Subject: Dancing toy robot with remote control

Hello,

We supply components to toy makers and run our own toolroom and assembly lines. We now want a toy to sell under our own name: a small two-legged robot that a child of six or over drives from a handset. We plan 100,000 sets a year. Our assemblers work at benches with hand tools, so limbs, head and handset should be built as separate units and tested before the body is closed.

The robot should go forward and back, turn both ways and stride with its legs in turn, at one step a second or faster. In a straight run it should make at least 80 mm/s on a table. It remembers a sequence of moves, lights its eyes and holds at least two minutes of songs and speech. A child also poses it by hand. The head turns at least 25 degrees each way. The arms swing at least 75 degrees forward and back, and lower at least 45 degrees from level. They stay where they are put.

It may be 230 mm tall, 200 mm across the outstretched arms and 400 g with its cells. The handset may be 140 x 65 x 35 mm and should work from 3 m away, indoors. Both run on ordinary AA cells (IEC R6, at most 14.5 x 50.5 mm), and one set should give the robot an hour of play. The cells must be out of reach without a tool.

It has to pass ASTM F963. That means 67 N for ten seconds, along and across the head and arms and along the legs, and a twist of 0.45 N·m. Children will also hold the feet while it runs and force whatever drives it; nothing may strip or overheat. In any pose it should stand on a table that slopes 5 degrees.

We would like one strong colour with bright, metal-looking trim.

Regards,
Product manager

## Design

**What the robot must survive and do**

Three load cases set the sizes. The first is the 67 N pull on head, arm or leg. The second is the 0.45 N·m twist, which is far more than a posing joint should resist. The third is a held foot with its motor running. Everyday loads are small: 400 g weighs 3.9 N.

**Legs that stride without balancing**

1. *Drive in the feet, passive legs.* True walking lifts a foot. With the feet 65 mm apart, a 400 g robot on one foot makes 3.9 N x 32.5 mm = 127 mN·m sideways at the ankle. The sole would have to reach the midline, or powered joints shift the weight each step. I keep both feet on the floor and roll them past each other in turn. Motors in the body would compete with cells and board for room; in the feet they also lower the weight.

2. *A parallelogram in each leg.* With free hips the body would tip about the hip axis. A hidden link, 49 mm long like the leg and 8.5 mm ahead of it, joins body to foot and keeps the body upright over level soles. It is glass-filled nylon on 4 mm pins. The hips swing 10 degrees each way and stand at 9.

3. *Just enough hip friction.* A 3.6 N spring damps each hip with about 8 mN·m. Moving one foot takes 8 mN·m / 49 mm = 0.16 N against friction. Raising the body as the legs come upright from their stops at 10 degrees takes about 1.1 N on each leg x tan 10° = 0.2 N more, so 0.36 N in all. The standing foot should hold about 0.47 N before it pivots, by estimate. Once the hips reach their stops, the same pull turns the robot.

**A gearbox that fits a shoe**

4. *Motor lengthwise.* A 130 motor with an 8 mm shaft is 36 mm long over its terminals. Across a foot 39 mm wide it would leave no room for gears and wheels. Lengthwise, a crown gear turns the drive to the axle.

5. *Ratio 90:1.* The stages are 8:24, 10:30, 10:30 and 9:30. At 8,000 rpm the axle makes 89 rpm, and a 22 mm tyre runs at π x 22 x 89 / 60 = 102 mm/s. Without the last stage it would run at 340 mm/s, too fast for a controlled step.

6. *Torque.* Rated torque at the axle is 0.8 mN·m x 90 x 0.62 = 45 mN·m, or 4 N at the tyre against the 0.36 N needed.

7. *A clutch on the axle.* A stalled motor could give 2.6 x 90 x 0.62 = 145 mN·m. Six dogs with 45 degree flanks, pressed by 11.5 N at 4 mm radius, slip at 11.5 x 4 x 1.2 / 0.8 = 69 N·mm. This also protects the gears when a child forces a wheel. A resettable fuse guards each motor.

8. *Three points a foot.* Two tyres at the heel and a roller 51 mm ahead carry each foot. The sole clears the floor by 1.5 mm.

**Joints that stay put, then slip**

9. *Greased silicone rings, not detents.* They hold any angle. Squeezed from 1.5 to 1.2 mm, they hold about 85 mN·m at the neck, 80 at the shoulder swing and 40 at the arm lift. A 15 g arm with all its weight at the fingertips, 55 mm out, needs only 8 mN·m. Under the test twist a joint slips to a moulded stop.

10. *Hollow flanged pegs, trapped in the seam.* They need no retaining ring, and the neck's lets wires pass. The shoulder stem is 11 mm outside and 6 mm inside, with its halves cemented to bend as one. At mid-hand, 67 N x 51 mm / 119 mm³ = 29 MPa; at the fingertips it is 36 MPa. ABS yields at about 45 MPa.

**Cells, voice and command**

11. *Three AA cells in the back.* Their bay is about 48 mm wide and just passes between the leg notches, which stand 49 mm apart at the seam. Four cells side by side would not pass. A slide switch under the pelvis cuts the 4.5 V supply, and each door has a captive screw.

12. *Infrared, not radio.* It needs no aerial or radio approval, and 3 m indoors suits it. It does need a line of sight, so the receiver sits high, behind a smoked visor.

13. *Two boards in the robot.* The chest board has the controller and motor bridges. The head board has the eye lamps, receiver and a 170 s voice chip. The 28 mm speaker goes in the back of the head, because the cells fill the body's back.

14. *Handset.* Nine keys form one silicone mat with carbon pills over a single board. Two AA cells feed it.

15. *Wires.* Six go through the neck's 6.2 mm bore. Two go through a slot in each hip block and down the leg, with slack at hip and ankle. All end in plugs, so each leg and the head can be tested alone.

**How 100,000 sets are made**

- Shells and trim: injection-moulded ABS. Walls are mostly 1.4 to 2 mm, ribs and bosses are drafted, and every tool opens front to back, side to side or up and down. Slides are kept to the claws, the bores for the roller pins and the battery-door windows.
- Bright trim: the same ABS, vacuum metallised.
- Visor and chest panel: smoked polycarbonate, which passes infrared and lamp light. Eye lenses: opal polycarbonate.
- Gears, gear cases, hip blocks and rollers: moulded acetal, which needs no separate bearings. The clutch hub is nylon, to run against an acetal gear.
- Tyres: moulded TPE. Key mat: compression-moulded silicone.
- Axles and pins: cold-headed steel, knurled where they grip. Contacts are stamped and springs coiled.
- Arms are symmetric front to back, so left and right share tools. Leg halves and soles are handed.
- Bought: motors and pinions, speaker, switch, plugs, lamps, rings, cells and 2.3 mm thread-forming screws.

**Order on the bench**

1. Load gears, axle and motor into one case half, close it, then press on the wheels.
2. Pin the toe roller in the sole, lay the case in, with the link on its pin, and screw the shoe down.
3. Put the foot on the inner leg half, insert the hip block with the leads in its slot, and close the leg. Add spring, hip screw and trim.
4. Cement and screw the arms and shoulders, then add their covers.
5. Fit the visor, eyes and board to the face, the speaker to the back, and close the head over ear caps and crown.
6. Lay legs, arms and head in the chest and plug in. Test with the back lying alongside, then close it with four screws through the floor of the cell bay. Load the cells and screw the door on.
7. Build the handset separately.

For service, the same four screws free every limb. Glued covers hide the arm's screws, so an arm and its shoulder are replaced as one unit.

**Check against the brief**

- Volume, 100,000: the processes chosen suit it; mould cavities and bench time are still to be worked out.
- Height: met, 201 mm of 230 with the legs upright. Span: met, 180 mm of 200.
- Mass: estimated at 345 g; to be weighed.
- Handset: met, about 127 x 59 x 32 mm over emitter, keys and door screw, within 140 x 65 x 35.
- Forward, back and turning: provided for by two reversible motors; to be tested.
- Straight run: 102 mm/s by calculation on fresh cells. The speed falls with their voltage, so it is to be tested over the hour. If it drops below 80 mm/s, the last stage needs a lower ratio.
- Steps: a foot travels 31 mm in about 0.55 s of the 1 s allowed, with 0.25 s ramps, so the rate is met by calculation. The standing foot's grip may fall to 0.36 N on some floors, which leaves nothing over the 0.36 N needed from the hips' stops; to be tested. If the foot pivots, the hips must have weaker springs.
- Posing: angles met. The head turns 30 degrees each way (25 asked), and the arms swing 90 (75) and lower 55 (45). By estimate the rings hold about five times the arm's weight or more; to be tested after long use.
- Songs and speech: met, 170 s for the 120 s asked. Move memory and eye lamps: provided for; to be tested.
- An hour of play: 0.5 A x 1 h = 0.5 Ah, modest for AA cells; to be tested.
- Range of 3 m: to be tested.
- Cells behind a tool: met, with screwed doors. Cells of 14.5 x 50.5 mm fit: they lie 14.6 mm apart in bays 14.8 mm deep and 55 mm long.
- 67 N pull: to be tested, and at risk. If the robot is held by its legs while the head is pulled, a 2 mm wall round the chest's hip notch is estimated to take only 65 N. The wall is therefore 2.5 mm thick, and the hip block, whose flange sits behind it, is long enough to match. Strength grows at least in proportion to thickness, so the notch should take 65 N x 2.5 / 2 = 81 N, a fifth more than the test asks. Before the robot's release it is to be pulled for ten seconds. A sideways pull at the ankle, beyond the brief's cases, brings the pelvis shells near yield. The standard also pulls across a limb, so this stays open: before release the shells need thicker walls or ribs there, and the stress worked out again.
- 0.45 N·m twist: stops provided; to be tested.
- Other tests of ASTM F963, such as drops and sound level: still to be made.
- Held feet: the clutch slips at half of stall torque, with 69 N·mm / 7.5 mm = 9 N on the last gear's teeth; their wear and the motor's heating to be tested.
- 5 degree slope: in the worst pose it should rock onto its heels at 6 degrees and fall at 11; to be tested. This small margin rests on an estimate and isn't settled: if the robot rocks at 5 degrees, it must have a heel skid.
- Bench assembly in tested units: met; legs, arms, head and handset are built apart, and can be tested with the back still off.
- Colour and bright trim: met, yellow with metallised parts.

design.py (build123d, millimetres) builds the pieces and their assembly, and ends with product, the parts list, where each made piece names the folder of its shop programs. Its other words: bodies: what moves as one, the first standing still; joins: how the copies of a body hold; joints: a tree, each at 0 in the pose drawn; holds_by: the pair that keeps a setting, or hand, or load; stops: copies that meet at the end of a range; loops: pins that close a linkage; couples: gears, screws, belts and cables; rolls: how it runs on the floor; cables: drawn only; order: each copy with the way it comes from, and how far; show: about six seconds of the product at work; set: formed after fitting; along: threaded on before the wire is fixed; beside: lies by the product; yearly: how many are made in a year; spec: the ratings, loads, sizes and flows of such a product; drives: what moves each axis. Part 1 of 3:

FILE: design.py
"""Dancing infrared toy robot with its handset.

Head, torso, arm and handset pieces are drawn as seen from the front (X right, Y up, Z toward the viewer), leg and gearbox pieces as seen from the
robot's left (X back, Y up, Z left), sole and shoe as they stand. Every mould opens along Z.
"""

import math
from functools import cache

from build123d import *


# Moulding practice
DRAFT = 0.7  # degrees on ribs, bosses and pockets
WALL, THIN, RIB = 2, 1.4, 1.3  # large shells, small shells, ribs
LIP, PLAY, SNUG = 1, 0.1, 0.05  # height of a seam's lip; clearance a side between mouldings, and where one locates another
LEAD_IN, ROOT = 0.25, 0.4  # chamfer on bores and pins; radius at the root of a loaded stem
RECESS, GLUE = 0.9, 0.03  # depth of a seat for trim; glue line
PEG, PEG_LONG = 1.8, 3.2  # pegs behind trim
LINE, LINE_DEEP = 0.6, 0.3  # panel lines
FAR = 50  # clear of every piece
SCREW, PILOT, PASS = 2.3, 1.9, 2.5  # thread-forming screw, its pilot hole and its clearance hole
BOSS, WELL, PILLAR = 4.6, 5, 7.4  # screw boss, the well for the screw's head, the pillar round the well
SEAT, NEST = 1.6, 0.8  # wall under a screw's head; depth to which a boss nests in its pillar
RETAINER_D, RETAINER = 4, 0.5  # washer behind a door, which stays on the thread and keeps the screw in it
CORD, SQUEEZED, FLANGE = 1.5, 1.2, 2.3  # friction rings, free and fitted, and the shoulder's flange that presses one
RAMP_DEEP, RAMP_LONG = 0.5, 1.8  # lead-in that squeezes a friction ring as the seam closes
BOARD, THIN_BOARD = 1.6, 1.2

# Axes
ANKLE_Z, LEG, LEG_X = 14, 49, 32.5
STRIDE, HIP_SWING = 9, 10  # each leg's angle as it stands, and its limit each way
HIP_Z = ANKLE_Z + LEG * math.cos(math.radians(STRIDE))
LINK_X = -8.5  # the parallel link runs this far ahead of hip and ankle
SHOULDER_X, SHOULDER_Y = 35, 47  # from the hip axis
SWING, LIFT, NECK_TURN = 90, 55, 30
NECK_Y, HEAD_Y = 56.8, 95  # top of the torso and ear axis, above the hip axis

# Head, about the ear axis
HEAD_PROFILE = [(0, 37.8), (10, 37.2), (22.5, 34.5), (33, 28.4), (39, 22.2), (43, 17.8)]  # x, radius
HEAD_SCREWS, HEAD_JOINT = [(-20, 24), (20, 24), (-24, -21), (24, -21)], 7
VISOR = [(0, 15.3), (9.5, 17.3), (21, 20.9), (32, 16.3), (37.8, 3.4), (32, -10), (21, -13.1), (9.6, -9), (0, -6.2)]
VISOR_PROUD, LEDGE, VISOR_RIM, RIM_PROUD = 0.3, 2.2, 2.6, 0.4
EYE_X, EYE_Y, EYE_R = 20.5, 4.2, 12.2
PUPIL_AT, PUPIL_R, GLINT_AT, GLINT_R = (0, -2.7), 7.4, (3.4, 0), 4.1
MOUTH = [(0, -25.4, 12), (12.7, -22.8, 1.5), (14.2, -17.8, 0.8)]
SCALP = [(0, 30.4), (10, 31.1), (17, 33.2), (22.5, 37), (20, 44), (0, 46)]  # raised panel round the crown
TEMPLE_LINE = [(19.5, 28), (23.6, 29.3), (27.2, 31.5)]
EAR_R, EAR_FLANGE, EAR_X, EAR_TIP, EAR_BUTTON = 17, 18.7, 38, 51.5, 8
CROWN_R, CROWN_FLANGE, CROWN_Y, CROWN_TOP = 12, 13.4, 31.8, 42.6
NECK_R, NECK_BORE, NECK_COLLAR, NECK_FLANGE, NECK_WALL = 5.5, 3.1, 9, 7, 2.6
NECK_FLANGE_THICK, NECK_RIBS, NECK_RIB_TOP = 3.5, (4.2, 8.2), -28
LUG, NECK_LUG, NECK_STOP_THICK = 1.2, 10.5, 2.6  # half width and reach of the stop lug's tip, and the ribs that it meets
HEAD_BOARD = [(10, -24, 2), (12, -8, 2), (26, -3, 2), (26, 12, 2)]
HEAD_BOARD_Z, HEAD_BOARD_SCREWS = 19, [(-7, -12), (7, -12)]
SPEAKER_D, SPEAKER_OPEN, SPEAKER_Z, GRILLE_PITCH = 28, 24, -30.5, 3.6  # 28 mm loudspeaker

# Torso, about the hip axis
TORSO = [(0, NECK_Y - PLAY), (9, NECK_Y - 2 * PLAY), (16, 57.5), (21.5, 57.4), (26, 53.5), (29.5, 45.6), (33, 35.6), (34.3, 25.6), (34.4, 15.6), (33, 6), (29.5, -2.4), (24.5, -7.7), (17, -12.2), (9, -14.2), (0, -14.7)]
TORSO_DEPTH, TORSO_CENTRE = 25, (0, 26)  # half depth
PELVIS_X, PELVIS_TOP, PELVIS_WALL = 24.5, 10.2, 2.5  # notch for each leg, and the wall round it, which carries the hip block
TORSO_SCREWS, TORSO_JOINT = [(-7.3, 8), (7.3, 8), (-7.3, 44), (7.3, 44)], 6.5
PANEL = [(0, 45.8), (11.5, 44.7), (20.5, 41.7), (24.3, 37), (24.8, 32.2), (22, 26.6), (16, 19.4), (8.7, 12.5), (0, 10)]
PANEL_PEGS, CHEST_LAMP, CHEST_WINDOW, PANEL_RIM = [(-13, 36), (13, 36)], (0, 30), 16, 1.2
COLLAR = [(0, 49.3, 1), (12.8, 50.5, 1), (17.7, 47.6, 0.6), (21.4, 48.3, 0.5), (18.2, 55.3, 1), (15.5, 55.4, 0.8), (14.2, 54, 0.6), (0, 52.8, 1)]
STUD_AT, STUD_R, COLLAR_PEGS = (17.6, 50.9), 2.1, [(-10.8, 52), (10.8, 52)]
YOKE = [(0, 47.9, 1), (13, 49.2, 1), (17.4, 46.4, 0.6), (22, 47, 0.5), (24.4, 36, 0.5)]  # raised band between collar and panel
STRAP_LINE = [(19.8, 55.3), (22.9, 47), (25.5, 37)]
BELLY_LINE = [(-12.6, -4.8), (-7, -8), (0, -9.2), (7, -8), (12.6, -4.8)]
STRIP, STRIP_WIDTHS = [(31.6, 23.6), (27.6, 20.2), (23.2, 15.4), (20.7, 8), (18.4, 1.6), (14.4, -3.4)], [1.2, 2.5, 2.8, 2.6, 2.2, 1.2]
MAIN_BOARD = [(17.5, 12, 1), (21, 16, 1), (21, 40, 2)]
MAIN_BOARD_Z, MAIN_BOARD_SCREWS = 9, [(-17.5, 26), (17.5, 26)]
SWITCH_SIZE, SWITCH_Y, SWITCH_LEVER, SWITCH_TRAVEL, SWITCH_PITCH = (12.7, 6.9, 8), -3.6, (4, 3, 4), 4, 4.7  # slide switch under the pelvis

# Cell bays, about the middle of their floor; IEC R6 (AA) cells, 14.5 x 50.5 at most
CELL_D, CELL_LONG, CELL_PITCH = 14.3, 50.3, 14.6
BAY_LONG, BAY_DEEP, BAY_WALL, DOOR = 55, 14.8, 1.5, 2
DOOR_SCREW_Y, DOOR_TAB, DOOR_RIB = -31.7, 12, 3
HOOKS = {3: (CELL_PITCH / 2, 5, 1.8), 2: (CELL_PITCH - 2.1, 3.2, 1.15)}  # by the number of cells: a hook's place, width and height
TORSO_BAY, HANDSET_BAY = (0, 25.5, -8.8), (0, -52, 1.3)
PLATE, PLATE_WIDE, PLATE_HIGH, TAB, TAB_FOOT = 0.3, 12.6, 11.5, 3, 2.8
SPRING_D, SPRING_WIRE, SPRING_FITTED = 5.5, 0.5, BAY_LONG - CELL_LONG - 2 * PLATE

# Shoulder and arm, about the middle of the shoulder ball
BALL_R, CAP_R, ARM_GAP_R, BALL_FLAT = 11, 12.1, 12.4, -8.4
STEM_R, STEM_BORE, STEM_FLANGE, SOCKET_WALL, SOCKET_BOSS, BALL_END = 5.5, 3, 7, 3, 8.4, 2.1
STEM_LUG, STEM_LUG_LONG = 3, 2.6  # half width and length of the stop lug behind the flange
TONGUE_R, TONGUE, STALK, STALK_ANGLE, LIFT_PIN, LIFT_RING = 6, 3.5, 5, 20, 5, 7
BALL_DOWEL, CAP_PEGS, COVER_PEGS = (-3.3, -7.7), [(-2.6, 6.4), (2.6, 6.4)], [(12, 14.5), (17.5, 2), (27.5, 13.5)]
CAP = [(-8.2, 14, 0), (-8.2, 7.6, 1), (-5.4, 5, 2), (0.2, -5.6, 1), (4.4, -4.4, 1), (5.6, 14, 0)]
CAP_PANEL = [(-3, 6.5, 1), (1.2, -3.6, 0.6), (2.8, -3.2, 0.6), (3.8, 6.5, 1)]
FOREARM = [(-3, 10), (1, 15.8), (6, 19.3), (12, 21.5), (18, 22.3), (27, 20.4), (34.5, 16.5), (39.5, 9), (38, 0), (31, -5.7), (21, -6.2), (11, -4.3), (2, 0), (-2.5, 5)]
FOREARM_DEPTH, FOREARM_CENTRE, COVER = 11.5, (19, 8.5), 1.15
CUFF = [(-10, -12, 0), (26.8, -12, 0), (40.2, 28, 0), (-10, 28, 0)]
COVER_EDGE = [(-8, 2.5, 0), (21, -1.3, 6), (26, -0.2, 2), (35.6, 27, 0), (-8, 27, 0)]
COVER_PANEL = [(19.6, 18, 3), (20.8, 12, 9), (20.2, 1.2, 0.8), (23.4, 1, 0.8), (29.4, 15.4, 3)]
HAND = [(28.5, 1), (30.5, 7.3), (35, 10.6), (40, 11.4), (45.6, 10.6), (50.5, 5.8), (53.4, 0), (52.8, -3.8), (50, -6.4), (46.3, -7.3), (42.7, -10.2), (38.5, -11.2), (35, -8.6), (31.5, -3.2)]
HAND_DEPTH, HAND_CENTRE = 9.8, (42.5, 1)
HAND_PLATES = [([(37, 7.6, 0.6), (43, 2.4, 9), (52.4, -2.2, 0.6), (58, 2, 0), (48, 15, 0), (38, 15, 0)], 0.6), ([(44.2, 8.6, 0.6), (50.6, 1.6, 0.6), (56, 5.5, 0), (47, 15, 0)], 1.2),
               ([(20, -12, 0), (29.4, -12, 0), (38.4, 15, 0), (20, 15, 0)], 0.7)]  # back of the hand, knuckle guard and wrist ring, and how far each stands proud
THUMB_LINE = [(33.6, 0.5), (35.6, -4.6), (39.2, -8.2)]
FINGERS = [(46.6, -0.9), (47.6, 2), (50.6, 3.2), (53.6, 1.9), (54.8, -1), (54.2, -3.9), (51, -5.2), (47.6, -4)]
CLAW, CLAW_PITCH, THUMB = ((51.9, -1.5), (52.6, -10.2), 2.2, 1.2), 5.2, ((40.3, -8.2), (43, -14.6), 2.7, 1.3)  # root, tip and their radii
ARM_SCREW, ARM_JOINT, HAND_PEG, ARM_WEBS = (22.5, 9), 2, (44, 2), (-1.9, 1.9)

# Leg, about the hip axis
THIGH = [(0, 8.7), (7, 7.8), (12.3, 4.8), (14.4, -1), (12.8, -7), (7, -10), (0, -10.6)]
THIGH_OUT, THIGH_IN, LEG_WALL = 10.8, 7.4, 1.7
SHIN_TOP, SHIN_STEP = -3, 4
SHIN = [(13.3, 9.3, 6.8), (14.5, 10, 7.1), (15.2, 10.4, 9.3), (15.8, 10.8, 13), (16.7, 12.6, 14.5), (18.1, 14.6, 16.2), (19.7, 16.3, 18.4), (21.2, 17.9, 20.2),
        (22.4, 19.6, 21.6), (23.3, 21.2, 22.5), (23.9, 22.3, 22.9), (24.2, 22.8, 23), (24.3, 23, 23), (24.3, 23, 23), (24.3, 23, 23)]  # half depth, outward, inward
KNEE_Y, KNEE_STEP, BAND_PROUD = -18.6, 0.5, 0.9
SKIRT = [(-32, 20, 0), (-32, -30.5, 0), (-20, -32.9, 8), (-12.3, -39.7, 12), (-10, -58.4, 5), (9.6, -58.4, 7), (12.8, -38, 12), (20.4, -30.3, 8), (32, -28, 0), (32, 20, 0)]
SKIRT_BAND = [(-35, -20, 0), (-20.8, -20, 0), (-16.2, -27, 10), (-8.8, -37, 14), (-8.6, -62, 0), (-35, -62, 0)]
CREST, CREST_WIDE = [(-17.2, 1.4, 2.8), (-17.2, 7.7, 3), (-4, 8.3, 0), (-4, 1.4, 0)], 2.4  # rib along the seam, over the thigh screw
SHIN_PIP, SHIN_PIP_OUT = 2.6, 15.6  # pip over the front screw
SHIN_PLATE = [(-3.5, -22.5, 1), (3, -22.5, 1), (5.5, -38, 1), (-6.5, -36.5, 1)]
KNEE_PLATE, KNEE_PEGS = [(-11.8, -9.2, 1.5), (7.5, -11, 1.5), (7.5, -17.8, 1.5), (-3, -18, 8), (-12.6, -16, 1.5)], [(-5, -14), (3, -14.5)]
HIP_BOSS, HIP_BOSS_D, HIP_BOSS_OUT, SHIN_SCREWS, SHIN_JOINT = (-14, 4.6), 5.2, 8, [(-15.2, -28), (13.6, -27.4)], -3
DISC_VEE = [(0, 0.8, 0.6), (3.4, -6.2, 0), (2.6, -6.6, 0), (0, -1.2, 0.2)]
HIP_CAP_D, DRIVER, ANKLE_DISC_D, ANKLE_PAD, DISC = 11, 3.4, 15, 23.7, 1
TRUNNION, TRUNNION_END, SPIGOT, HIP_SEAT, HIP_WELL = 8, 4, 4.5, 5.3, 8.8
HIP_SPRING = (6, 0.45, 2.9)  # outside diameter, wire and fitted length
HIP_HEAD = HIP_SEAT + HIP_SPRING[2]
BLOCK_R, BLOCK_NOSE, BLOCK_FLANGE, BLOCK_WEB = 5.2, 3.2, 1.2, 3
BLOCK_TIE, BLOCK_CRADLE, LEAD_GAP = 6, -2, 4.4  # underside of the tie over the block's flange, top of the cradle under it, and the gap for the motor's leads
LINK_PIN, LINK_COLLAR, LINK_EYE, LINK_WIDE, LINK_THICK, LINK_SHANK = 4, 5.2, 6.4, 4, 2.4, 3.4
LINK_TOP, LINK_FOOT, LINK_CRANK, LINK_NECK = 0, -13.1, (5, 3.5), 3.4  # middle planes of its eyes, and how far from each it is cranked and its shank starts
LINK_KEEPER = LINK_THICK / 2 + 0.15  # from an eye's middle to the rib that keeps it on
ANKLE_PIN, ANKLE_PIN_END, ANKLE_FACE = 4.4, 15, 19.8

# Foot, about the ankle axis
FOOT = [(0, -40), (7, -39.4), (13, -36.5), (17.1, -30.5), (19.1, -21), (19.6, -8), (19.6, 8), (19.5, 20), (18.2, 28.5), (14.5, 34), (8, 36.6), (0, 37)]
SOLE_SIDE = [(-12.5, 2.2), (-11.2, 0.9), (-9.3, 0.25), (-3.2, 0), (-1.6, 0.35), (-0.5, 1.1), (0, 1.9)]  # height, inset
SOLE_FLOOR, SHOE_HIGH, SHOE_CENTRE = -11, 14, (0, 6)
INSTEP, INSTEP_HIGH = [(0, -19.5), (8, -19.2), (13.6, -17), (16.4, -12), (13.6, -7), (8, -4.8), (0, -4.5)], 15
SHOE_OPENING = [(8.8, 18.8, 1), (8.8, -3.2, 1), (14.8, -3.2, 1), (14.8, -13.5, 1)]
FOOT_SCREWS, FOOT_JOINT = [(x, y) for x in (-14, 14) for y in (-16.4, 5)], -7.5
ROLLER_D, ROLLER_WIDE, ROLLER_Y, ROLLER_PIN, ROLLER_BORE = 8, 7.4, -32, 12, 2.2
TREADS, TREAD_TOP, TREAD_DEEP = [(-45, -30), (26, 45)], -9.8, 0.5  # steps round toe and heel

# Drive, about the ankle axis
MODULE, SHAFT, RUNNING, PRESSED, MESH_PLAY = 0.5, 2, 2.1, 1.98, 0.05
MOTOR_TEETH, CROWN_TEETH, PINION_TEETH, LAST_TEETH, GEAR_TEETH, SHIFT = 8, 24, 10, 9, 30, 0.4
MOTOR_SHIFT, LAST_SHIFT, AXLE_SHIFT, TOOTH_ROOT = 0.2, 0.45, -0.2, 0.15
RATIO = CROWN_TEETH / MOTOR_TEETH * (GEAR_TEETH / PINION_TEETH) ** 2 * GEAR_TEETH / LAST_TEETH
EFFICIENCY, MOTOR_RATED, MOTOR_STALLED, MOTOR_RPM = 0.62, 0.0008, 0.0026, 8000  # N m and running speed, on the 4.3 V that reach the motor
MOTOR_D, MOTOR_FLATS, MOTOR_LONG, MOTOR_BOSS, MOTOR_AT = 20.1, 15.1, 25, 6.1, (-2, -1.5)  # 130 motor and the middle of its face
MOTOR_SHAFT, PINION_WIDE = 8, 4  # the pinion is pressed on flush with the shaft's end
CROWN_FACE, CROWN_TIP = 2.7, 1.6  # root and tip of the crown's teeth, from the motor's axis
CROWN_RIM, CROWN_DISC = 13.1, 1
CROWN_TOOTH = [(5.5, 0.13, 0.43), (6, 0.19, 0.57), (6.6, 0.12, 0.76)]  # radius, half width at the tip and at the root
GEAR_END, GEAR_WIDE, AXLE_GEAR_FACES, THIRD_END = 6.2, 2, (-3.7, -0.1), 0.5
GATE_R, VESTIGE = 3, 0.5  # radius at which a wheel is gated, and the room that a gate's vestige needs
TYRE_D, HUB_D, TYRE_FACES, WHEEL_WIDE, WHEEL_Z = 22, 18, (0.3, 3.2), 4.1, 8.45
AXLE_D, AXLE_COLLAR, COLLAR_FACES = 2.5, 5.2, (5.2, 6)
CLUTCH_R, CLUTCH_DISC, CLUTCH_SLEEVE, DOGS, DOG_HIGH, DOG_R = 4.9, 1.2, 4, 6, 0.5, 3.2
CLUTCH_SPRING = (5.4, 0.6, COLLAR_FACES[0] - AXLE_GEAR_FACES[1])  # outside diameter, wire and fitted length
CLUTCH_SLIP = 0.07  # N m: 11.5 N of spring on flanks of 45 degrees at radius 4, with friction 0.2
CROWN_AT, SECOND_LEAN = (9.7, MOTOR_AT[1]), 98.5
SECOND_SPAN = MODULE * (PINION_TEETH + GEAR_TEETH) / 2 + MESH_PLAY
AXLE_SPAN = MODULE * ((LAST_TEETH + GEAR_TEETH) / 2 + LAST_SHIFT + AXLE_SHIFT) - 0.02
SECOND_AT = (CROWN_AT[0] + SECOND_SPAN * math.cos(math.radians(SECOND_LEAN)), CROWN_AT[1] + SECOND_SPAN * math.sin(math.radians(SECOND_LEAN)))
AXLE_LEAN = math.degrees(math.asin((TYRE_D / 2 - ANKLE_Z - CROWN_AT[1]) / AXLE_SPAN))
AXLE_AT = (CROWN_AT[0] + AXLE_SPAN * math.cos(math.radians(AXLE_LEAN)), TYRE_D / 2 - ANKLE_Z)
CASE_IN, CASE_OUT, CASE_WALL, GEAR_ROOM, SLEEVE_END = 6.5, 8.3, 1.15, 8.2, -16
CASE_SCREWS, CASE_EAR, PIN_FLOOR = [(-4.4, 10.4), (30.3, -7.6)], 2.6, 7.7
GEAR_PIN = 2 * PIN_FLOOR - PLAY

# Handset, about the middle key
HANDSET = [(16, 31, 8), (23, 26, 8), (27, 16, 12), (28.5, -18, 10), (23.5, -34, 14), (23, -52, 20), (25.5, -70, 14), (23, -92, 7)]
HANDSET_FRONT, HANDSET_BACK, HANDSET_AT, HANDSET_TILT = 12.5, 13.5, (149, 0, 93), 31
HANDSET_SCREWS, HANDSET_JOINT = [(-19.8, 16.4), (19.8, 16.4), (0, -72), (0, -40)], 3.6
KEY_PANEL = [(16.8, 24, 2), (20.2, 2, 30), (18.8, -23, 14), (8, -34, 10)]
MIDDLE_KEY, ARROW_KEY = 9, [(4.2, 6.7, 1.4), (7, 12.2, 1.6), (0, 14, 14)]
CORNER_KEY, KEY_TOP = [(4.5, 16.6, 1.2), (10.5, 14.4, 3), (14.8, 11.8, 1.2), (14.3, 20.6, 1.5), (4.8, 21, 1.2)], 14.2
KEY_CENTRES = [(0, 0), (0, 10.2), (10.2, 0), (0, -10.2), (-10.2, 0), *((x, y) for x in (-11, 11) for y in (17.6, -17.6))]
PILOT_LAMP, EMITTER_Y, MAT = (0, 20), 25.5, 1.5
NOSE_BAR = [(14, 24.6, 1.5), (14.5, 36, 0)]
BUMPER = [(21.3, 17, 1), (22.8, -10, 3), (26, -19.5, 1), (33, -22, 0), (33, 21.5, 0)]
BUMPER_LINE, NOSE_DIMPLE = [(24.6, 14), (24.7, 2), (25.6, -11)], [(18, 25, 0.5), (18.8, 19.4, 0.5), (22.6, 21, 0.5), (20.6, 24.6, 0.5)]
GRIP_RIB, GRIP_RIB_Y, GRIP_RIB_PITCH = [(15.5, 6.5, 1), (15.5, -1, 1), (19.5, -6, 1), (19.5, 1.5, 1)], -47, 10
SPINE = [(4.6, -42, 1), (9.5, -83, 1)]
GRIP_LINES = [((s * 7.5, y), (s * 13, y)) for s in (-1, 1) for y in (-37.6, -46, -53)]
GRIP_INLAY = [(8.6, -37.6, 0.4), (7, -35.8, 0.4), (-7, -35.8, 0.4), (-8.6, -37.6, 0.4), (-7, -39.4, 0.4), (7, -39.4, 0.4)]
HEEL_BAR = [(9.6, -85.5, 1), (11.6, -84.6, 1), (17.5, -86, 1), (30, -86, 0), (30, -99, 0)]
PANEL_DISH = [(9, -25.5, 1), (11, -28, 2), (5.6, -31.6, 8)]
KEY_BOARD = [(19, -29.5, 2), (19, 11.5, 1), (17, 13.5, 1), (17, 23.3, 2)]
KEY_BOARD_SCREWS = [(-8, -26), (8, -26), (-15.8, 8.4), (15.8, 8.4)]
KEY_BOARD_Z, MAT_SIZE, MAT_SQUEEZE = 5, (17, 23.2), 0.2
KEY_FLOOR, KEY_WEB, KEY_WEB_THICK, KEY_TRAVEL = KEY_BOARD_Z + THIN_BOARD, 1, 0.5, 0.4
PILL_D, PILL = 3.5, 0.5  # conductive pill under each key

# Wiring: JST PH plugs at 2 mm pitch, 28 AWG leads, 26 AWG from the robot's cells
PIN_PITCH, PIN_HOLE, SOCKET_HIGH, PLUG_HIGH, WIRE, SUPPLY_WIRE, LAMP_PITCH = 2, 0.75, 6, 7.8, 0.9, 1, 2.54
MAIN_SOCKETS, HEAD_SOCKETS = [(0, 15.5, 2), (11, 15.5, 2), (-11, 15.5, 2), (0, 36.3, 6)], [(0, -3.5, 6), (13, -1, 2)]  # x, y, poles
KEY_SOCKET, EMITTER_PADS = (0, -19.5, 2), [(-6.5, 5.5), (6.5, 5.5)]


# Features that the mouldings share


def both(points):
    """An outline that is symmetric about Y, from its right half."""
    return [*points, *((-p[0], *p[1:]) for p in reversed(points) if p[0])]


def hand(points, side):
    """Points as they are (1), or mirrored about Y (-1)."""
    return [(side * p[0], *p[1:]) for p in points]


def contour(points, inset=0, z=0):
    """A closed outline, moved inward by inset: a smooth curve through points (x, y), or a polygon with corners (x, y, radius)."""
    turn = math.copysign(1, sum(a[0] * b[1] - a[1] * b[0] for a, b in zip(points, [*points[1:], points[0]])))
    spots = [Vector(p[0], p[1], z) for p in points]
    inward = lambda way: Vector(-way.Y, way.X) * turn
    if len(points[0]) == 2:
        curve = Edge.make_spline([*spots, spots[0]], [(spots[1] - spots[-1]).normalized()] * 2, scale=False)
        return Wire([Edge.make_spline([curve @ (k / 40) + inward(curve % (k / 40)) * inset for k in range(40)], periodic=True, parameters=list(range(41)))])
    corners, edges = [], []
    for k, spot in enumerate(spots):
        a, b = (spot - spots[k - 1]).normalized(), (spots[(k + 1) % len(spots)] - spot).normalized()
        tip, bend = spot + (inward(a) + inward(b)) * (inset / (1 + a.dot(b))), math.acos(a.dot(b))
        radius = points[k][2] and max(points[k][2] - inset * math.copysign(1, a.cross(b).Z * turn), 0.1)
        run = radius * math.tan(bend / 2)
        corners.append((tip - a * run, tip + (b - a).normalized() * radius * (1 / math.cos(bend / 2) - 1), tip + b * run))
    for k, (start, middle, end) in enumerate(corners):
        edges.append(Edge.make_line(corners[k - 1][2], start))
        if points[k][2]:
            edges.append(Edge.make_three_point_arc(start, middle, end))
    return Wire(edges)


def pad(points, z0=0, z1=FAR, inset=0, draft=0):
    """An outline extruded from z0 to z1, growing by the draft."""
    if not draft:
        return Solid.extrude(Face(contour(points, inset, z0)), (0, 0, z1 - z0))
    return Solid.make_loft([contour(points, inset, z0), contour(points, inset - abs(z1 - z0) * math.tan(math.radians(draft)), z1)], ruled=True)


def rib(x0, x1, y0, y1, z0, z1, draft=DRAFT, corner=0):
    """A bar that has its size at z0 and grows toward z1."""
    return pad([(x0, y0, corner), (x1, y0, corner), (x1, y1, corner), (x0, y1, corner)], z0, z1, draft=draft)


def post(x, y, d, z0, z1, draft=DRAFT):
    """A round post that has its diameter at z0 and grows toward z1."""
    plane, long = Plane((x, y, z0), x_dir=(0.6, 0.8, 0), z_dir=(0, 0, z1 - z0)), abs(z1 - z0)
    return Solid.make_cone(d / 2, d / 2 + long * math.tan(math.radians(draft)), long, plane) if draft else Solid.make_cylinder(d / 2, long, plane)


def hole(x, y, d, z0=-FAR, z1=FAR):
    return post(x, y, d, z0, z1, 0)


def turned(points, axis, side=1):
    """A polygon of (along, radius, corner) turned about an axis; its seam lies away from the half on that side."""
    across = Vector(1, 0, 0) if abs(axis.direction.Z) > 0.9 else Vector(0, 0, -side)
    plane = Plane(axis.position, x_dir=axis.direction, z_dir=axis.direction.cross(across))
    return Solid.revolve(plane * Face(contour([(*p, 0)[:3] for p in points])), 360, axis)


def bore(d, z0, z1, x=0, y=0):
    """A hole with a lead-in at each end."""
    r = d / 2
    return turned([(z0 - 1, 0), (z0 - 1, r + LEAD_IN), (z0, r + LEAD_IN), (z0 + LEAD_IN, r), (z1 - LEAD_IN, r), (z1, r + LEAD_IN), (z1 + 1, r + LEAD_IN), (z1 + 1, 0)], Axis((x, y, 0), (0, 0, 1)))


def half(solid, side, z=0):
    """What lies above (1) or below (-1) the plane at z."""
    return solid & Solid.make_box(8 * FAR, 8 * FAR, 2 * FAR, Plane((-4 * FAR, -4 * FAR, z - FAR + side * FAR)))


def stroke(points, widths=LINE, z0=0, z1=FAR):
    """A band along a curve, extruded."""
    path = Edge.make_spline([(*p, z0) for p in points])
    widths = widths if isinstance(widths, list) else [widths] * len(points)
    across = [path.tangent_at(Vector(*p, z0)).cross(Vector(0, 0, wide / 2)) for p, wide in zip(points, widths)]
    left, right = (Edge.make_spline([Vector(*p, z0) + a * s for p, a in zip(points, across)]) for s in (1, -1))
    return Solid.extrude(Face(Wire([left, Edge.make_line(left @ 1, right @ 1), right, Edge.make_line(right @ 0, left @ 0)])), (0, 0, z1 - z0))


def dome(points, high, power, centre, inset=0, side=1, past=0):
    """A pillow over a smooth outline, lofted through copies that shrink toward the centre; power 2 is elliptic, 4 nearly flat. It starts past the parting."""
    base, high = contour(points, inset).edge(), high - inset
    rim = [base.position_at((k + 0.5) / 40) - Vector(*centre) for k in range(40)]
    reach = sum(p.length for p in rim) / len(rim)
    turns = [math.acos(0.08 ** (power / 2)) * (k / 400) ** 2 for k in range(401)]
    rise = [math.sin(t) ** (2 / power) * (high + past) - past for t in turns]
    fine = [(math.cos(t) ** (2 / power) * (1 - 0.035 * z / reach), z) for t, z in zip(turns, rise)]  # leans in 2 degrees at the parting
    run = [0]
    for a, b in zip(fine, fine[1:]):
        run.append(run[-1] + math.hypot((b[0] - a[0]) * reach, b[1] - a[1]))
    rows = [fine[min(range(401), key=lambda i: abs(run[i] - run[-1] * k / 11))] for k in range(12)]
    return Solid.make_loft([Wire([Edge.make_spline([p * size + Vector(*centre, side * z) for p in rim], periodic=True, parameters=list(range(41)))]) for size, z in rows])


def level(body, x, y):
    """The height of a body's top at (x, y)."""
    return max(point.Z for point, _ in body.find_intersection_points(Axis((x, y, 0), (0, 0, 1))))


def pegs(body, places):
    """Pegs that stand behind a piece of trim which lies on this body."""
    return [hole(x, y, PEG, level(body, x, y) - PEG_LONG) for x, y in places]


def peg_holes(places, start=0):
    return [hole(x, y, PEG + PLAY, start) for x, y in places]


def pilot(x, y, mouth, end):
    """A screw's pilot hole, which narrows from its mouth."""
    return post(x, y, PILOT, mouth + math.copysign(0.5, mouth - end), end, -0.6)


def boss(x, y, joint, root):
    """A screw boss with its pilot hole, from the joint face to its root in the wall."""
    return post(x, y, BOSS, joint, root) - pilot(x, y, joint, root + math.copysign(1, root - joint))


def pillar(x, y, joint, root):
    """The pillar round a screw's well; the boss nests in its end."""
    return post(x, y, PILLAR, joint - math.copysign(NEST, root - joint), root)


def well(x, y, joint, side):
    """What is cut from a pillar: the nest, the screw's hole, and the well for its head, which opens toward side."""
    nest, flare = BOSS / 2 + PLAY, FAR * math.tan(math.radians(DRAFT))
    return turned([(-3.2, 0), (-3.2, nest), (0, nest), (0, PASS / 2), (SEAT, PASS / 2), (SEAT, WELL / 2), (FAR, WELL / 2 + flare), (FAR, 0)], Axis((x, y, joint), (0, 0, side)))


def hollow(room, *standing):
    """A shell's room, less the bosses and ribs that stand in it."""
    for feature in standing:
        room = room - feature
    return room


# Head


@cache
def head(inset=0, side=1):
    """The head's barrel about the ear axis."""
    curve = Edge.make_spline(hand(HEAD_PROFILE[:0:-1], -1) + HEAD_PROFILE)
    points = [curve @ (k / 16) + (curve % (k / 16)).cross(Vector(0, 0, inset)) for k in range(17)]
    with BuildPart() as barrel:
        with BuildSketch(Plane.XY.rotated((-90 * side, 0, 0))):
            with BuildLine():
                Spline(*points)
                Polyline(points[-1], (points[-1].X, 0), (points[0].X, 0), points[0])
            make_face()
        revolve(axis=Axis.X)
    return barrel.solid()


def head_rim(inset, z0, z1):
    return head(inset) & rib(-FAR, FAR, -FAR, FAR, z0, z1, 0)


def head_ports(side):
    """Openings in the head's seam: for the ear caps, the crown and the wires."""
    return [turned([(-FAR, 0), (-FAR, EAR_R + PLAY), (FAR, EAR_R + PLAY), (FAR, 0)], Axis.X, side),
            turned([(CROWN_Y + PLAY, 0), (CROWN_Y + PLAY, CROWN_FLANGE + PLAY), (CROWN_Y + THIN + PLAY, CROWN_FLANGE + PLAY), (CROWN_Y + THIN + PLAY, CROWN_R + PLAY), (FAR, CROWN_R + PLAY), (FAR, 0)], Axis.Y, side),
            turned([(-FAR, 0), (-FAR, NECK_BORE), (-CROWN_Y, NECK_BORE), (-CROWN_Y, 0)], Axis.Y, side)]


NECK_TOP = NECK_Y - HEAD_Y
NECK_FOOT = NECK_TOP - NECK_WALL - SQUEEZED
NECK_END = NECK_FOOT - NECK_FLANGE_THICK


def neck(side):
    """Half of the hollow neck: a collar that stands on the torso's seat, and a flange under the friction ring. Between them they take 67 N across the head at 29 MPa."""
    return half(turned([(NECK_TOP + 2.3, 0), (NECK_TOP + 2.3, NECK_COLLAR), (NECK_TOP + 0.06, NECK_COLLAR), (NECK_TOP, NECK_R, ROOT), (NECK_FOOT + 0.02, NECK_R, ROOT), (NECK_FOOT - 0.02, NECK_FLANGE),
                        (NECK_END, NECK_FLANGE), (NECK_END - PLAY, 0)], Axis.Y, side), side)


def neck_lug():
    """A wedge on the neck's flange, whose flanks lie flat on the stops in the chest."""
    low, high, spread = NECK_END + PLAY, NECK_FOOT - PLAY, (NECK_LUG - NECK_R) * math.tan(math.radians(NECK_TURN))
    return Solid.make_loft([contour(both([(wide, low - draft, 0), (wide, high + draft, 0)]), z=z) for wide, draft, z in ((LUG, 0, NECK_LUG), (LUG + spread, PLAY / 2, NECK_R))], ruled=True)


def head_ribs(side):
    """Ribs behind the flanges of the ear caps and the crown, and those that lead the neck's bending into the shell."""
    ears = [rib(s * (EAR_X - PLAY - RIB), s * (EAR_X - PLAY), -EAR_R - 8, EAR_R + 8, 0, side * 25, 0.5) for s in (-1, 1)]
    roots = [rib(s * x - RIB / 2, s * x + RIB / 2, -FAR, NECK_RIB_TOP, 0, side * 30, 0.55) for x in NECK_RIBS for s in (-1, 1)]
    return [*ears, *roots, rib(-CROWN_FLANGE + 2, CROWN_FLANGE - 2, CROWN_Y - 0.15 - RIB, CROWN_Y - 0.15, 0, side * 25, 0.55)]


def make_face_shell():
    bosses = [boss(x, y, HEAD_JOINT, FAR) for x, y in HEAD_SCREWS] + [boss(x, y, HEAD_BOARD_Z + BOARD, FAR) for x, y in HEAD_BOARD_SCREWS]
    lines = [stroke(hand(TEMPLE_LINE, s)) - head(LINE_DEEP) for s in (-1, 1)]
    with BuildPart() as shell:
        add(half(head(), 1))
        add(head(-0.55) & pad(both(SCALP)))
        add(neck(1))
        add(neck_lug())
        add(head_rim(WALL / 2 - 0.05, -1, LIP + 0.2), mode=Mode.SUBTRACT)  # rebate
        add(hollow(head(WALL), *bosses, *(r - head_rim(0, -2, LIP + 0.2) for r in head_ribs(1))), mode=Mode.SUBTRACT)
        for outline in (VISOR, MOUTH):
            add(pad(both(outline), inset=-PLAY) - head(RECESS), mode=Mode.SUBTRACT)
            add(pad(both(outline), HEAD_BOARD_Z - 2, inset=LEDGE) - head(WALL + 1), mode=Mode.SUBTRACT)  # light passes here
        for cut in (*head_ports(1), *lines):
            add(cut, mode=Mode.SUBTRACT)
    return shell.part


def make_head_back():
    pillars = [pillar(x, y, HEAD_JOINT, -FAR) for x, y in HEAD_SCREWS]
    ring = turned([(SPEAKER_Z + 3, SPEAKER_D / 2 + 0.2), (SPEAKER_Z + 3, SPEAKER_D / 2 + 1.4), (-40, SPEAKER_D / 2 + 1.6), (-40, SPEAKER_OPEN / 2 - 0.2), (SPEAKER_Z, SPEAKER_OPEN / 2), (SPEAKER_Z, SPEAKER_D / 2 + 0.15)], Axis.Z)
    with BuildPart() as shell:
        add(half(head(0, -1), -1))
        add(head(-0.55, -1) & pad(both(SCALP), 0, -FAR))
        add(neck(-1))
        add(head(WALL / 2 + 0.05, -1) & rib(-FAR, FAR, -FAR, FAR, 0, LIP, 0))  # lip
        add(hollow(head(WALL, -1), *pillars, ring, *head_ribs(-1)), mode=Mode.SUBTRACT)
        add([half(p, 1) for p in pillars])
        add([well(x, y, HEAD_JOINT, -1) for x, y in HEAD_SCREWS], mode=Mode.SUBTRACT)
        for cut in head_ports(-1):
            add(cut, mode=Mode.SUBTRACT)
        with BuildSketch(Plane.XY.offset(SPEAKER_Z)):  # grille
            for k in range(-2, 3):
                with Locations((0, k * GRILLE_PITCH)):
                    SlotOverall(2 * math.sqrt((SPEAKER_OPEN / 2 - 1.5) ** 2 - (k * GRILLE_PITCH) ** 2), GRILLE_PITCH / 2)
        extrude(amount=-10, mode=Mode.SUBTRACT)
    return shell.part


def iris(side, play):
    """An eye's disc, less the crescent that keys it to the visor."""
    with BuildPart() as disc:
        with BuildSketch(Plane((side * EYE_X, EYE_Y, 0))) as outline:
            Circle(EYE_R - play)
            with Locations(PUPIL_AT):
                Circle(PUPIL_R + play, mode=Mode.SUBTRACT)
            with Locations(GLINT_AT):
                Circle(GLINT_R - play)
            fillet([v for v in outline.vertices() if abs(math.dist((v.X, v.Y), PUPIL_AT) - PUPIL_R - play) + abs(math.dist((v.X, v.Y), GLINT_AT) - GLINT_R + play) < 0.01], 0.4 + play)
        extrude(amount=FAR)
    return disc.solid()


def make_visor():
    with BuildPart() as visor:
        add(pad(both(VISOR)) - head(RECESS - GLUE))
        add([hole(s * EYE_X, EYE_Y, 2 * (EYE_R + 1.3), 0) - head(RECESS + 1.1) for s in (-1, 1)])  # a dish behind each eye
        add(head(-VISOR_PROUD - RIM_PROUD), mode=Mode.INTERSECT)
        add(pad(both(VISOR), inset=VISOR_RIM) - head(-VISOR_PROUD), mode=Mode.SUBTRACT)  # leaves the goggles' frame standing
        add([iris(s, 0) - head(RECESS) for s in (-1, 1)], mode=Mode.SUBTRACT)
        add([hole(s * EYE_X + GLINT_AT[0], EYE_Y, GLINT_R + 1) for s in (-1, 1)], mode=Mode.SUBTRACT)  # the lamps shine through here
    return visor.part


def make_eye(side):
    with BuildPart() as eye:
        add(iris(side, PLAY))
        add(head(-VISOR_PROUD), mode=Mode.INTERSECT)
        add(head(RECESS - GLUE), mode=Mode.SUBTRACT)
    return eye.part


def make_mouth():
    with BuildPart() as mouth:
        add(pad(both(MOUTH)))
        add(head(-0.2), mode=Mode.INTERSECT)
        add(head(RECESS - GLUE), mode=Mode.SUBTRACT)
    return mouth.part


def make_ear_cap():
    tip, rim = EAR_TIP - EAR_X, HEAD_PROFILE[-1][0] - EAR_X + 1
    with BuildPart() as cap:
        with BuildSketch(Plane.XZ):
            with BuildLine():
                Polyline((0, tip - THIN), (0, tip), (EAR_BUTTON - 1, tip - 0.3), (EAR_BUTTON, tip - 1), (EAR_BUTTON + PLAY, tip - 2.4))
                RadiusArc((EAR_BUTTON + PLAY, tip - 2.4), (EAR_R - PLAY, rim), 16)
                Polyline((EAR_R - PLAY, rim), (EAR_R, RIB), (EAR_FLANGE, RIB), (EAR_FLANGE, 0), (EAR_R - THIN, 0), (EAR_R - THIN - PLAY, rim - 0.7))
                RadiusArc((EAR_R - THIN - PLAY, rim - 0.7), (EAR_BUTTON - 1, tip - 3.7), -15)
                Polyline((EAR_BUTTON - 1, tip - 3.7), (EAR_BUTTON - 1.7, tip - 1.7), (0, tip - THIN))
            make_face()
        revolve(axis=Axis.Z)
    return cap.part


def make_crown():
    top, rim = CROWN_TOP - CROWN_Y, 5
    with BuildPart() as crown:
        with BuildSketch(Plane.XZ):
            with BuildLine():
                TangentArc((0, top), (CROWN_R - PLAY, rim), tangent=(1, 0))
                Polyline((CROWN_R - PLAY, rim), (CROWN_R, THIN), (CROWN_FLANGE, THIN), (CROWN_FLANGE, 0), (CROWN_R - THIN, 0), (CROWN_R - THIN - PLAY, rim - 0.5))
                TangentArc((0, top - THIN), (CROWN_R - THIN - PLAY, rim - 0.5), tangent=(1, 0))
                Line((0, top - THIN), (0, top))
            make_face()
        revolve(axis=Axis.Z)
    return crown.part


# Cell bays, their doors and contacts


def cell_places(cells):
    return [(k - (cells - 1) / 2) * CELL_PITCH for k in range(cells)]


def plate_places(cells):
    """Each contact: its middle, its end of the bay (1: the hooks' end), and how many cells it spans."""
    return {2: [(0, 1, 2), (-CELL_PITCH / 2, -1, 1), (CELL_PITCH / 2, -1, 1)], 3: [(-CELL_PITCH, 1, 1), (CELL_PITCH / 2, 1, 2), (-CELL_PITCH / 2, -1, 2), (CELL_PITCH, -1, 1)]}[cells]


def bay(cells, grow=0, deep=FAR):
    """The room for the cells; grown by the wall, the box round it."""
    x, y = cells * CELL_PITCH / 2 + 0.2 + grow, BAY_LONG / 2 + grow
    return rib(-x, x, -y, y, grow, -deep, 0.5, 0.5 + grow)


def bay_cut(cells):
    """The bay with the low keepers that stand before each contact's edges, and a slot in its floor for each contact's tab."""
    cut = bay(cells)
    for x, end, span in plate_places(cells):
        face, edge = end * (BAY_LONG / 2 - PLATE - 0.15), (PLATE_WIDE + (span - 1) * CELL_PITCH) / 2
        cut -= [rib(x + s * (edge - 1), x + s * (edge + 1.4), face, face - end * 0.95, 1, -2.8, 0) for s in (-1, 1)]
        cut += rib(x - TAB / 2, x + TAB / 2, end * BAY_LONG / 2, end * (BAY_LONG / 2 - 1), -1, BAY_WALL + 0.3, 0)
    return cut


def door_pilot(end):
    """The pilot hole for a door's screw, and the seat for its retaining washer."""
    return pilot(0, DOOR_SCREW_Y, -BAY_DEEP, end) + hole(0, DOOR_SCREW_Y, RETAINER_D + 2 * PLAY, RETAINER - BAY_DEEP, -BAY_DEEP - 1)


def hook_bar(cells):
    """The bar across the bay's end, under which the door's hooks slide."""
    x, wide = (cells * CELL_PITCH / 2 + 0.4, BAY_WALL) if cells == 3 else (cells * CELL_PITCH / 2 + BAY_WALL, 2 * BAY_WALL)
    return rib(-x, x, BAY_LONG / 2 + 0.15, BAY_LONG / 2 + wide, -BAY_DEEP - DOOR, -BAY_DEEP + 0.5, 0)


def hook_places(cells):
    return [side * HOOKS[cells][0] for side in (-1, 1)]


def hook_slots(cells, z0, long):
    wide = HOOKS[cells][1] / 2 + 0.15
    return [rib(x - wide, x + wide, BAY_LONG / 2 - 0.2, BAY_LONG / 2 + long, -BAY_DEEP, z0, 0.55) for x in hook_places(cells)]


def make_door(cells):
    """About the middle of its inner face."""
    x, y, (_, wide, high) = cells * CELL_PITCH / 2 + BAY_WALL + 0.2, BAY_LONG / 2, HOOKS[cells]
    with BuildPart() as door:
        add(pad(both([(x, y, 1), (x, -y - BAY_WALL, 2), (DOOR_TAB / 2, -y - BAY_WALL, 2), (DOOR_TAB / 2 - 2, DOOR_SCREW_Y - 3.2, 3)]), 0, -DOOR))
        add([rib(at - wide / 2, at + wide / 2, y - 3, y, 0, high, 0) + rib(at - wide / 2, at + wide / 2, y - 1, y + 1.3, PLAY, high, 0) for at in hook_places(cells)])
        add([rib(at - RIB / 2, at + RIB / 2, -y + 2.4, y - 1.5, DOOR_RIB, 0) for at in cell_places(cells - 1)])  # stiffeners between the cells
        add(hole(0, DOOR_SCREW_Y, PASS), mode=Mode.SUBTRACT)
    return door.part


HOOK_WINDOW = HOOKS[3][2] + 0.15 - BAY_DEEP
TAB_STRAIGHT = BAY_WALL + 0.02 - PLATE
TAB_LONG = TAB_STRAIGHT + math.pi / 2 * 1.5 * PLATE + TAB_FOOT


def contact_outline(span, tab=TAB_LONG):
    """A contact in the flat: the plate stands on Y = 0, its tab passes through the bay's floor."""
    x = (PLATE_WIDE + (span - 1) * CELL_PITCH) / 2
    return both([(x, PLATE_HIGH, 1), (x, 0, 0.5), (TAB / 2 - PLAY, 0, 0.1), (TAB / 2 - PLAY, -tab, 0)])


def make_contact(span):
    """As fitted, with its tab folded over behind the floor."""
    with BuildPart() as contact:
        add(pad(contact_outline(span, TAB_STRAIGHT), 0, PLATE))
        revolve(contact.faces().sort_by(Axis.Y)[0], Axis((0, -TAB_STRAIGHT, 2 * PLATE), (-1, 0, 0)), 90)
        extrude(contact.faces().filter_by(Axis.Z).sort_by(Axis.Z)[-1], TAB_FOOT, dir=(0, 0, 1))
    return contact.part


def coil(outside, wire, fitted):
    """The room that a coil spring fills when fitted"""
    with BuildPart() as spring:
        with BuildSketch():
            Circle(outside / 2)
            Circle(outside / 2 - wire, mode=Mode.SUBTRACT)
        extrude(amount=fitted)
    return spring.part


def make_cell_spring():
    return coil(SPRING_D, SPRING_WIRE, SPRING_FITTED)


# Torso


@cache
def torso(inset=0, side=1, past=0):
    return dome(both(TORSO), TORSO_DEPTH, 2.9, TORSO_CENTRE, inset, side, past)


def leg_notches(side, grow=0, past=2):
    return [pad(hand([(PELVIS_X, -FAR, 0), (FAR, -FAR, 0), (FAR, PELVIS_TOP, 0), (PELVIS_X, PELVIS_TOP, 2)], s), -side * past, side * 30, -grow, 0.55) for s in (-1, 1)]


def torso_rim(inset, z0, z1):
    return pad(both(TORSO), z0, z1, inset) - leg_notches(1, inset, 4)


def hip_block_outline(grow=0):
    """A teardrop round trunnion and link pin."""
    lean = math.asin((BLOCK_R - BLOCK_NOSE) / -LINK_X)
    with BuildSketch() as outline:
        with BuildLine():
            big, small = (Vector(x - (r + grow) * math.sin(lean), (r + grow) * math.cos(lean)) for x, r in ((0, BLOCK_R), (LINK_X, BLOCK_NOSE)))
            ThreePointArc(big, (BLOCK_R + grow, 0), (big.X, -big.Y))
            Line((big.X, -big.Y), (small.X, -small.Y))
            ThreePointArc((small.X, -small.Y), (LINK_X - BLOCK_NOSE - grow, 0), small)
            Line(small, big)
        make_face()
    return outline.face()


shoulder_axis = lambda side: Axis((side * SHOULDER_X, SHOULDER_Y, 0), (side, 0, 0))


def torso_bosses(side):
    """Turned faces on which the neck's collar and the shoulder balls bear."""
    seats = [turned([(NECK_Y - 2, 0), (NECK_Y - 2, NECK_COLLAR + 0.8), (NECK_Y - 0.06, NECK_COLLAR + 0.3), (NECK_Y, NECK_R), (NECK_Y, 0)], Axis.Y, side)]
    seats += [turned([(BALL_FLAT - 4, 0), (BALL_FLAT - 4, SOCKET_BOSS + 0.4), (BALL_FLAT + 0.6, SOCKET_BOSS), (BALL_FLAT + 0.6, 0)], shoulder_axis(s), side) for s in (-1, 1)]
    return [half(seat, side) for seat in seats]


def ring_ramp(at, into, wide, side):
    """The lead-in at the seam of a wall that a friction ring bears on: at is the middle of that face, and into points into the wall."""
    edge = LIP + 0.2 if side > 0 else 0
    plane = Plane(at, x_dir=into, z_dir=Vector(into).cross(Vector(0, 0, side)))
    section = [(-1, -2, 0), (RAMP_DEEP, -2, 0), (RAMP_DEEP, edge, 0), (-RAMP_DEEP / 2, edge + 1.5 * RAMP_LONG, 0), (-1, edge + 1.5 * RAMP_LONG, 0)]
    return Solid.extrude(plane.offset(-wide) * Face(contour(section)), plane.z_dir * 2 * wide)

def torso_ports(side):
    """Openings in the torso's seam: shoulder sockets, neck, hip blocks and switch."""
    rim, under, floor, behind = math.sqrt(ARM_GAP_R**2 - BALL_FLAT**2), NECK_Y - NECK_WALL, HEAD_Y + NECK_END - 0.4, BALL_FLAT - SOCKET_WALL
    flange, reach = PELVIS_X - PELVIS_WALL - PLAY, BLOCK_NOSE + BLOCK_FLANGE - LINK_X + 1
    ports = [turned([(floor, 0), (floor, NECK_FLANGE + 0.2), (under, NECK_FLANGE + 0.2), (under, NECK_R + PLAY), (NECK_Y - ROOT, NECK_R + PLAY), (NECK_Y + ROOT, NECK_R + PLAY + 2 * ROOT), (NECK_Y + ROOT, 0)], Axis.Y, side),
             ring_ramp((0, under, 0), (0, 1, 0), NECK_FLANGE + 0.35, side),
             rib(-SWITCH_TRAVEL - 0.5, SWITCH_TRAVEL + 0.5, -20, SWITCH_Y - 2, -2, 2, 0),
             rib(-SWITCH_SIZE[0] / 2 - PLAY, SWITCH_SIZE[0] / 2 + PLAY, SWITCH_Y - SWITCH_SIZE[2] - PLAY, SWITCH_Y + PLAY, -SWITCH_SIZE[1] / 2 - PLAY, SWITCH_SIZE[1] / 2 + PLAY, 0)]
    for s in (-1, 1):
        ports.append(turned([(STEM_END - 0.2, 0), (STEM_END - 0.2, STEM_FLANGE + 0.2), (behind - 0.02, STEM_FLANGE + 0.2), (behind + 0.02, STEM_R + PLAY), (BALL_FLAT - ROOT, STEM_R + PLAY), (BALL_FLAT - 0.03, STEM_R + PLAY + ROOT),
                             (BALL_FLAT + 0.03, rim), (-4.2, ARM_GAP_R - 0.2, 6), (3, ARM_GAP_R + 0.6), (3, 0)], shoulder_axis(s), side))
        ports.append(ring_ramp((s * (SHOULDER_X + behind), SHOULDER_Y, 0), (s, 0, 0), STEM_FLANGE + 0.35, side))
        plane = Plane((s * PELVIS_X, 0, 0), x_dir=(0, 0, -1), z_dir=(s, 0, 0))
        ports.append(Solid.extrude(plane.offset(1) * hip_block_outline(SNUG), (-s * (PELVIS_WALL + 1.5), 0, 0)))
        slot = rib(s * (flange - THIN), s * flange, -FAR, FAR, side * reach, -side * reach, 0.5)  # for the block's flange; it opens toward the seam
        ports.append(Solid.extrude(plane * hip_block_outline(BLOCK_FLANGE + PLAY), (-s * 3 * WALL, 0, 0)) & slot)
    return ports


def block_seat(s, side):
    """A wall behind a hip block's flange, tied to the notch's wall over it. The chest cradles the flange's nose, and the back has a gap for the motor's leads."""
    block = PELVIS_X - PELVIS_WALL - THIN - PLAY
    seat = rib(s * (block - RIB), s * block, -16, PELVIS_TOP + WALL + 1, 0, side * 25, 0.5) + rib(s * (block - 0.5), s * PELVIS_X, BLOCK_TIE, BLOCK_TIE + WALL, 0, side * 25, 0.5)
    if side > 0:
        return seat + rib(s * (block - 0.5), s * PELVIS_X, -16, BLOCK_CRADLE, 0, 25, 0.5)
    return seat - rib(-FAR, FAR, -LEAD_GAP / 2, LEAD_GAP / 2, -BLOCK_R, 1)


def torso_ribs(side):
    """Seats for the neck and for the shoulders with their stops, seats for the hip blocks, and ribs round the switch."""
    socket, lug = SHOULDER_X + BALL_FLAT, SHOULDER_X + STEM_END - 0.4
    back, floor = socket - SOCKET_WALL - PLAY, SHOULDER_Y - ARM_GAP_R - 0.6
    seat = [(back, floor - RIB, 0), (FAR, floor - RIB, 0), (FAR, floor, 0), (socket + 0.4, floor, 0), (socket + 0.4, SHOULDER_Y + 12, 0), (back, SHOULDER_Y + 12, 0)]  # the socket's wall, and a floor under the ball
    ribs = [rib(-NECK_COLLAR, NECK_COLLAR, NECK_Y - NECK_WALL, NECK_Y + 2, 0, side * 20, 0.5)]
    for s in (-1, 1):
        ribs += [pad(hand(seat, s), 0, side * 25, draft=0.5),
                 rib(s * (lug - FLANGE), s * lug, SHOULDER_Y + STEM_LUG + 0.03, SHOULDER_Y + 12, side * STEM_BORE, side * 25, 0.5),
                 block_seat(s, side),
                 rib(s * (SWITCH_SIZE[0] / 2 - 0.9), s * (SWITCH_SIZE[0] / 2 + 1.2), -16, SWITCH_Y + RIB, 0, side * 25, 0.5)]
    return ribs


def strip(side, grow=0):
    longer = lambda end, inner: tuple(Vector(*end) + (Vector(*end) - Vector(*inner)).normalized() * 2 * grow)[:2]
    return stroke(hand([longer(*STRIP[:2]), *STRIP[1:-1], longer(*STRIP[:-3:-1])], side), [wide + 2 * grow for wide in STRIP_WIDTHS])


NECK_STOP = LUG * math.cos(math.radians(NECK_TURN)) + NECK_LUG * math.sin(math.radians(NECK_TURN))


def gussets(way, reach, z0, z1):
    """A rib on each torso screw's boss or pillar, from and to these distances; it points away from the torso's middle (1), or toward it (-1)."""
    return [rib(x - RIB / 2, x + RIB / 2, *(y + math.copysign(r, (y - TORSO_CENTRE[1]) * way) for r in reach), z0, z1, 0.5) for x, y in TORSO_SCREWS]


def shoulder_beam():
    """A rib across the chest, which ties both shoulder sockets to the upper screws' bosses."""
    (x, y), socket, into = TORSO_SCREWS[-1], SHOULDER_X + BALL_FLAT - 1, BOSS / 2 - 0.7
    return [rib(x0, x1, y - RIB / 2, y + RIB / 2, TORSO_JOINT + 1.5, 30, 0.5) for x0, x1 in ((-socket, -x - into), (into - x, x - into), (x + into, socket))]


def collar_outline(grow=0):
    """The collar's outline, extruded; a land blunts its upper edge's hidden side, and the seat's edge over it."""
    land = Plane((0, COLLAR[-1][1], level(torso(), 0, COLLAR[-1][1]) - 1.1), z_dir=(0, 0.5, 1))
    return split(pad(both(COLLAR), inset=-grow), land.offset(-grow), mode=Mode.PRIVATE)


def make_chest_shell():
    bosses = [boss(x, y, TORSO_JOINT, FAR) for x, y in TORSO_SCREWS] + [boss(x, y, MAIN_BOARD_Z + BOARD, FAR) for x, y in MAIN_BOARD_SCREWS]
    stops = [rib(s * NECK_STOP, s * (NECK_STOP + NECK_STOP_THICK), HEAD_Y + NECK_END, NECK_Y, NECK_R, 25, 0.5) for s in (-1, 1)]
    lines = [stroke(line) - torso(LINE_DEEP, past=1) for line in (BELLY_LINE, STRAP_LINE, hand(STRAP_LINE, -1))]
    seats = [tool - torso(RECESS, past=1) for tool in (pad(both(PANEL), inset=-PLAY), collar_outline(PLAY), strip(1, PLAY), strip(-1, PLAY))]
    with BuildPart() as shell:
        add(torso())
        add(torso(-0.5) & pad(both(YOKE), 10))
        add(torso_bosses(1))
        add(leg_notches(1), mode=Mode.SUBTRACT)
        add(torso_rim(WALL / 2 - 0.05, -1, LIP + 0.2), mode=Mode.SUBTRACT)  # rebate
        add(hollow(torso(WALL, past=1), *leg_notches(1, PELVIS_WALL), *bosses, *stops, *gussets(1, (1.6, 7.4), TORSO_JOINT + 1.5, 30), *shoulder_beam(), *torso_ribs(1)), mode=Mode.SUBTRACT)
        for cut in (*torso_ports(1), *seats, *lines):
            add(cut, mode=Mode.SUBTRACT)
        add(peg_holes([*PANEL_PEGS, *COLLAR_PEGS, *STRIP[2:5:2], *hand(STRIP[2:5:2], -1)], 13), mode=Mode.SUBTRACT)  # they end short of where the hip blocks' flanges bear
        add(hole(*CHEST_LAMP, CHEST_WINDOW), mode=Mode.SUBTRACT)
    return shell.part


def make_back_shell():
    at, x, y = Pos(*TORSO_BAY), 3 * CELL_PITCH / 2 + BAY_WALL + 0.35, BAY_LONG / 2 + BAY_WALL + 0.15
    pillars = [pillar(px, py, TORSO_JOINT, TORSO_BAY[2] + 0.5) for px, py in TORSO_SCREWS]
    with BuildPart() as shell:
        add(torso(0, -1))
        add(torso_bosses(-1))
        add(at * rib(-x, x, -y, y, -BAY_DEEP, 0.5, 0.5, 2))  # the cell bay stands out of the back
        add(at * hook_bar(3))
        add(at * post(0, DOOR_SCREW_Y, BOSS + 1.4, -BAY_DEEP, -2))
        add(leg_notches(-1), mode=Mode.SUBTRACT)
        add(torso_rim(WALL / 2 + 0.05, 0, LIP))  # lip
        add(hollow(torso(WALL, -1, 2), *leg_notches(-1, PELVIS_WALL, 3), at * bay(3, BAY_WALL), *pillars, *gussets(-1, (3, 9), -0.5, TORSO_BAY[2] + 0.7), *torso_ribs(-1)), mode=Mode.SUBTRACT)
        add([half(p, 1) for p in pillars])
        for cut in (*torso_ports(-1), at * bay_cut(3), *(at * slot for slot in hook_slots(3, HOOK_WINDOW, 4))):
            add(cut, mode=Mode.SUBTRACT)
        add([half(well(px, py, TORSO_JOINT, -1), 1, TORSO_BAY[2] - 1) for px, py in TORSO_SCREWS], mode=Mode.SUBTRACT)
        add(at * door_pilot(0), mode=Mode.SUBTRACT)
    return shell.part


def torso_trim(outline, places, proud):
    """A piece of trim that lies in its seat in the chest, with its pegs."""
    with BuildPart() as trim:
        add(outline)
        add(torso(RECESS - GLUE, past=1), mode=Mode.SUBTRACT)
        add(pegs(torso(), places))
        add(torso(-proud, past=1), mode=Mode.INTERSECT)
    return trim.part


def make_chest_panel():
    with BuildPart() as panel:
        add(torso_trim(pad(both(PANEL)), PANEL_PEGS, 0.3 + RIM_PROUD))
        add(pad(both(PANEL), inset=PANEL_RIM) - torso(-0.3, past=1), mode=Mode.SUBTRACT)  # leaves its frame standing
    return panel.part


def make_collar():
    with BuildPart() as collar:
        add(torso_trim(collar_outline(), COLLAR_PEGS, 0.7))
        for s in (-1, 1):
            x, y = s * STUD_AT[0], STUD_AT[1]
            top = level(torso(), x, y) + 2.8
            add(turned([(0, 0), (0, STUD_R + 0.2), (top, STUD_R, 1.6), (top, 0)], Axis((x, y, 0), (0, 0, 1))) - torso(0.2, past=1))
    return collar.part


def make_belly_strip(side):
    return torso_trim(strip(side), hand(STRIP[2:5:2], side), 0.4)


# Shoulder and arm. Each is symmetric front to back, so the right side takes the left side's pieces, turned round.
# The halves are cemented along stem and stalk, so that each bends as one section: 67 N across the hand gives 29 MPa in the stem and 27 in the stalk.
# Pegged and cemented caps and covers hide their screws; shoulder and arm are changed as one unit, which lifts out of the opened torso.


def ball(radius, side=1):
    return Solid.make_sphere(radius, Plane((0, 0, 0), x_dir=(0, 0, -side), z_dir=(1, 0, 0)))


STEM_FOOT = BALL_FLAT - SOCKET_WALL - SQUEEZED
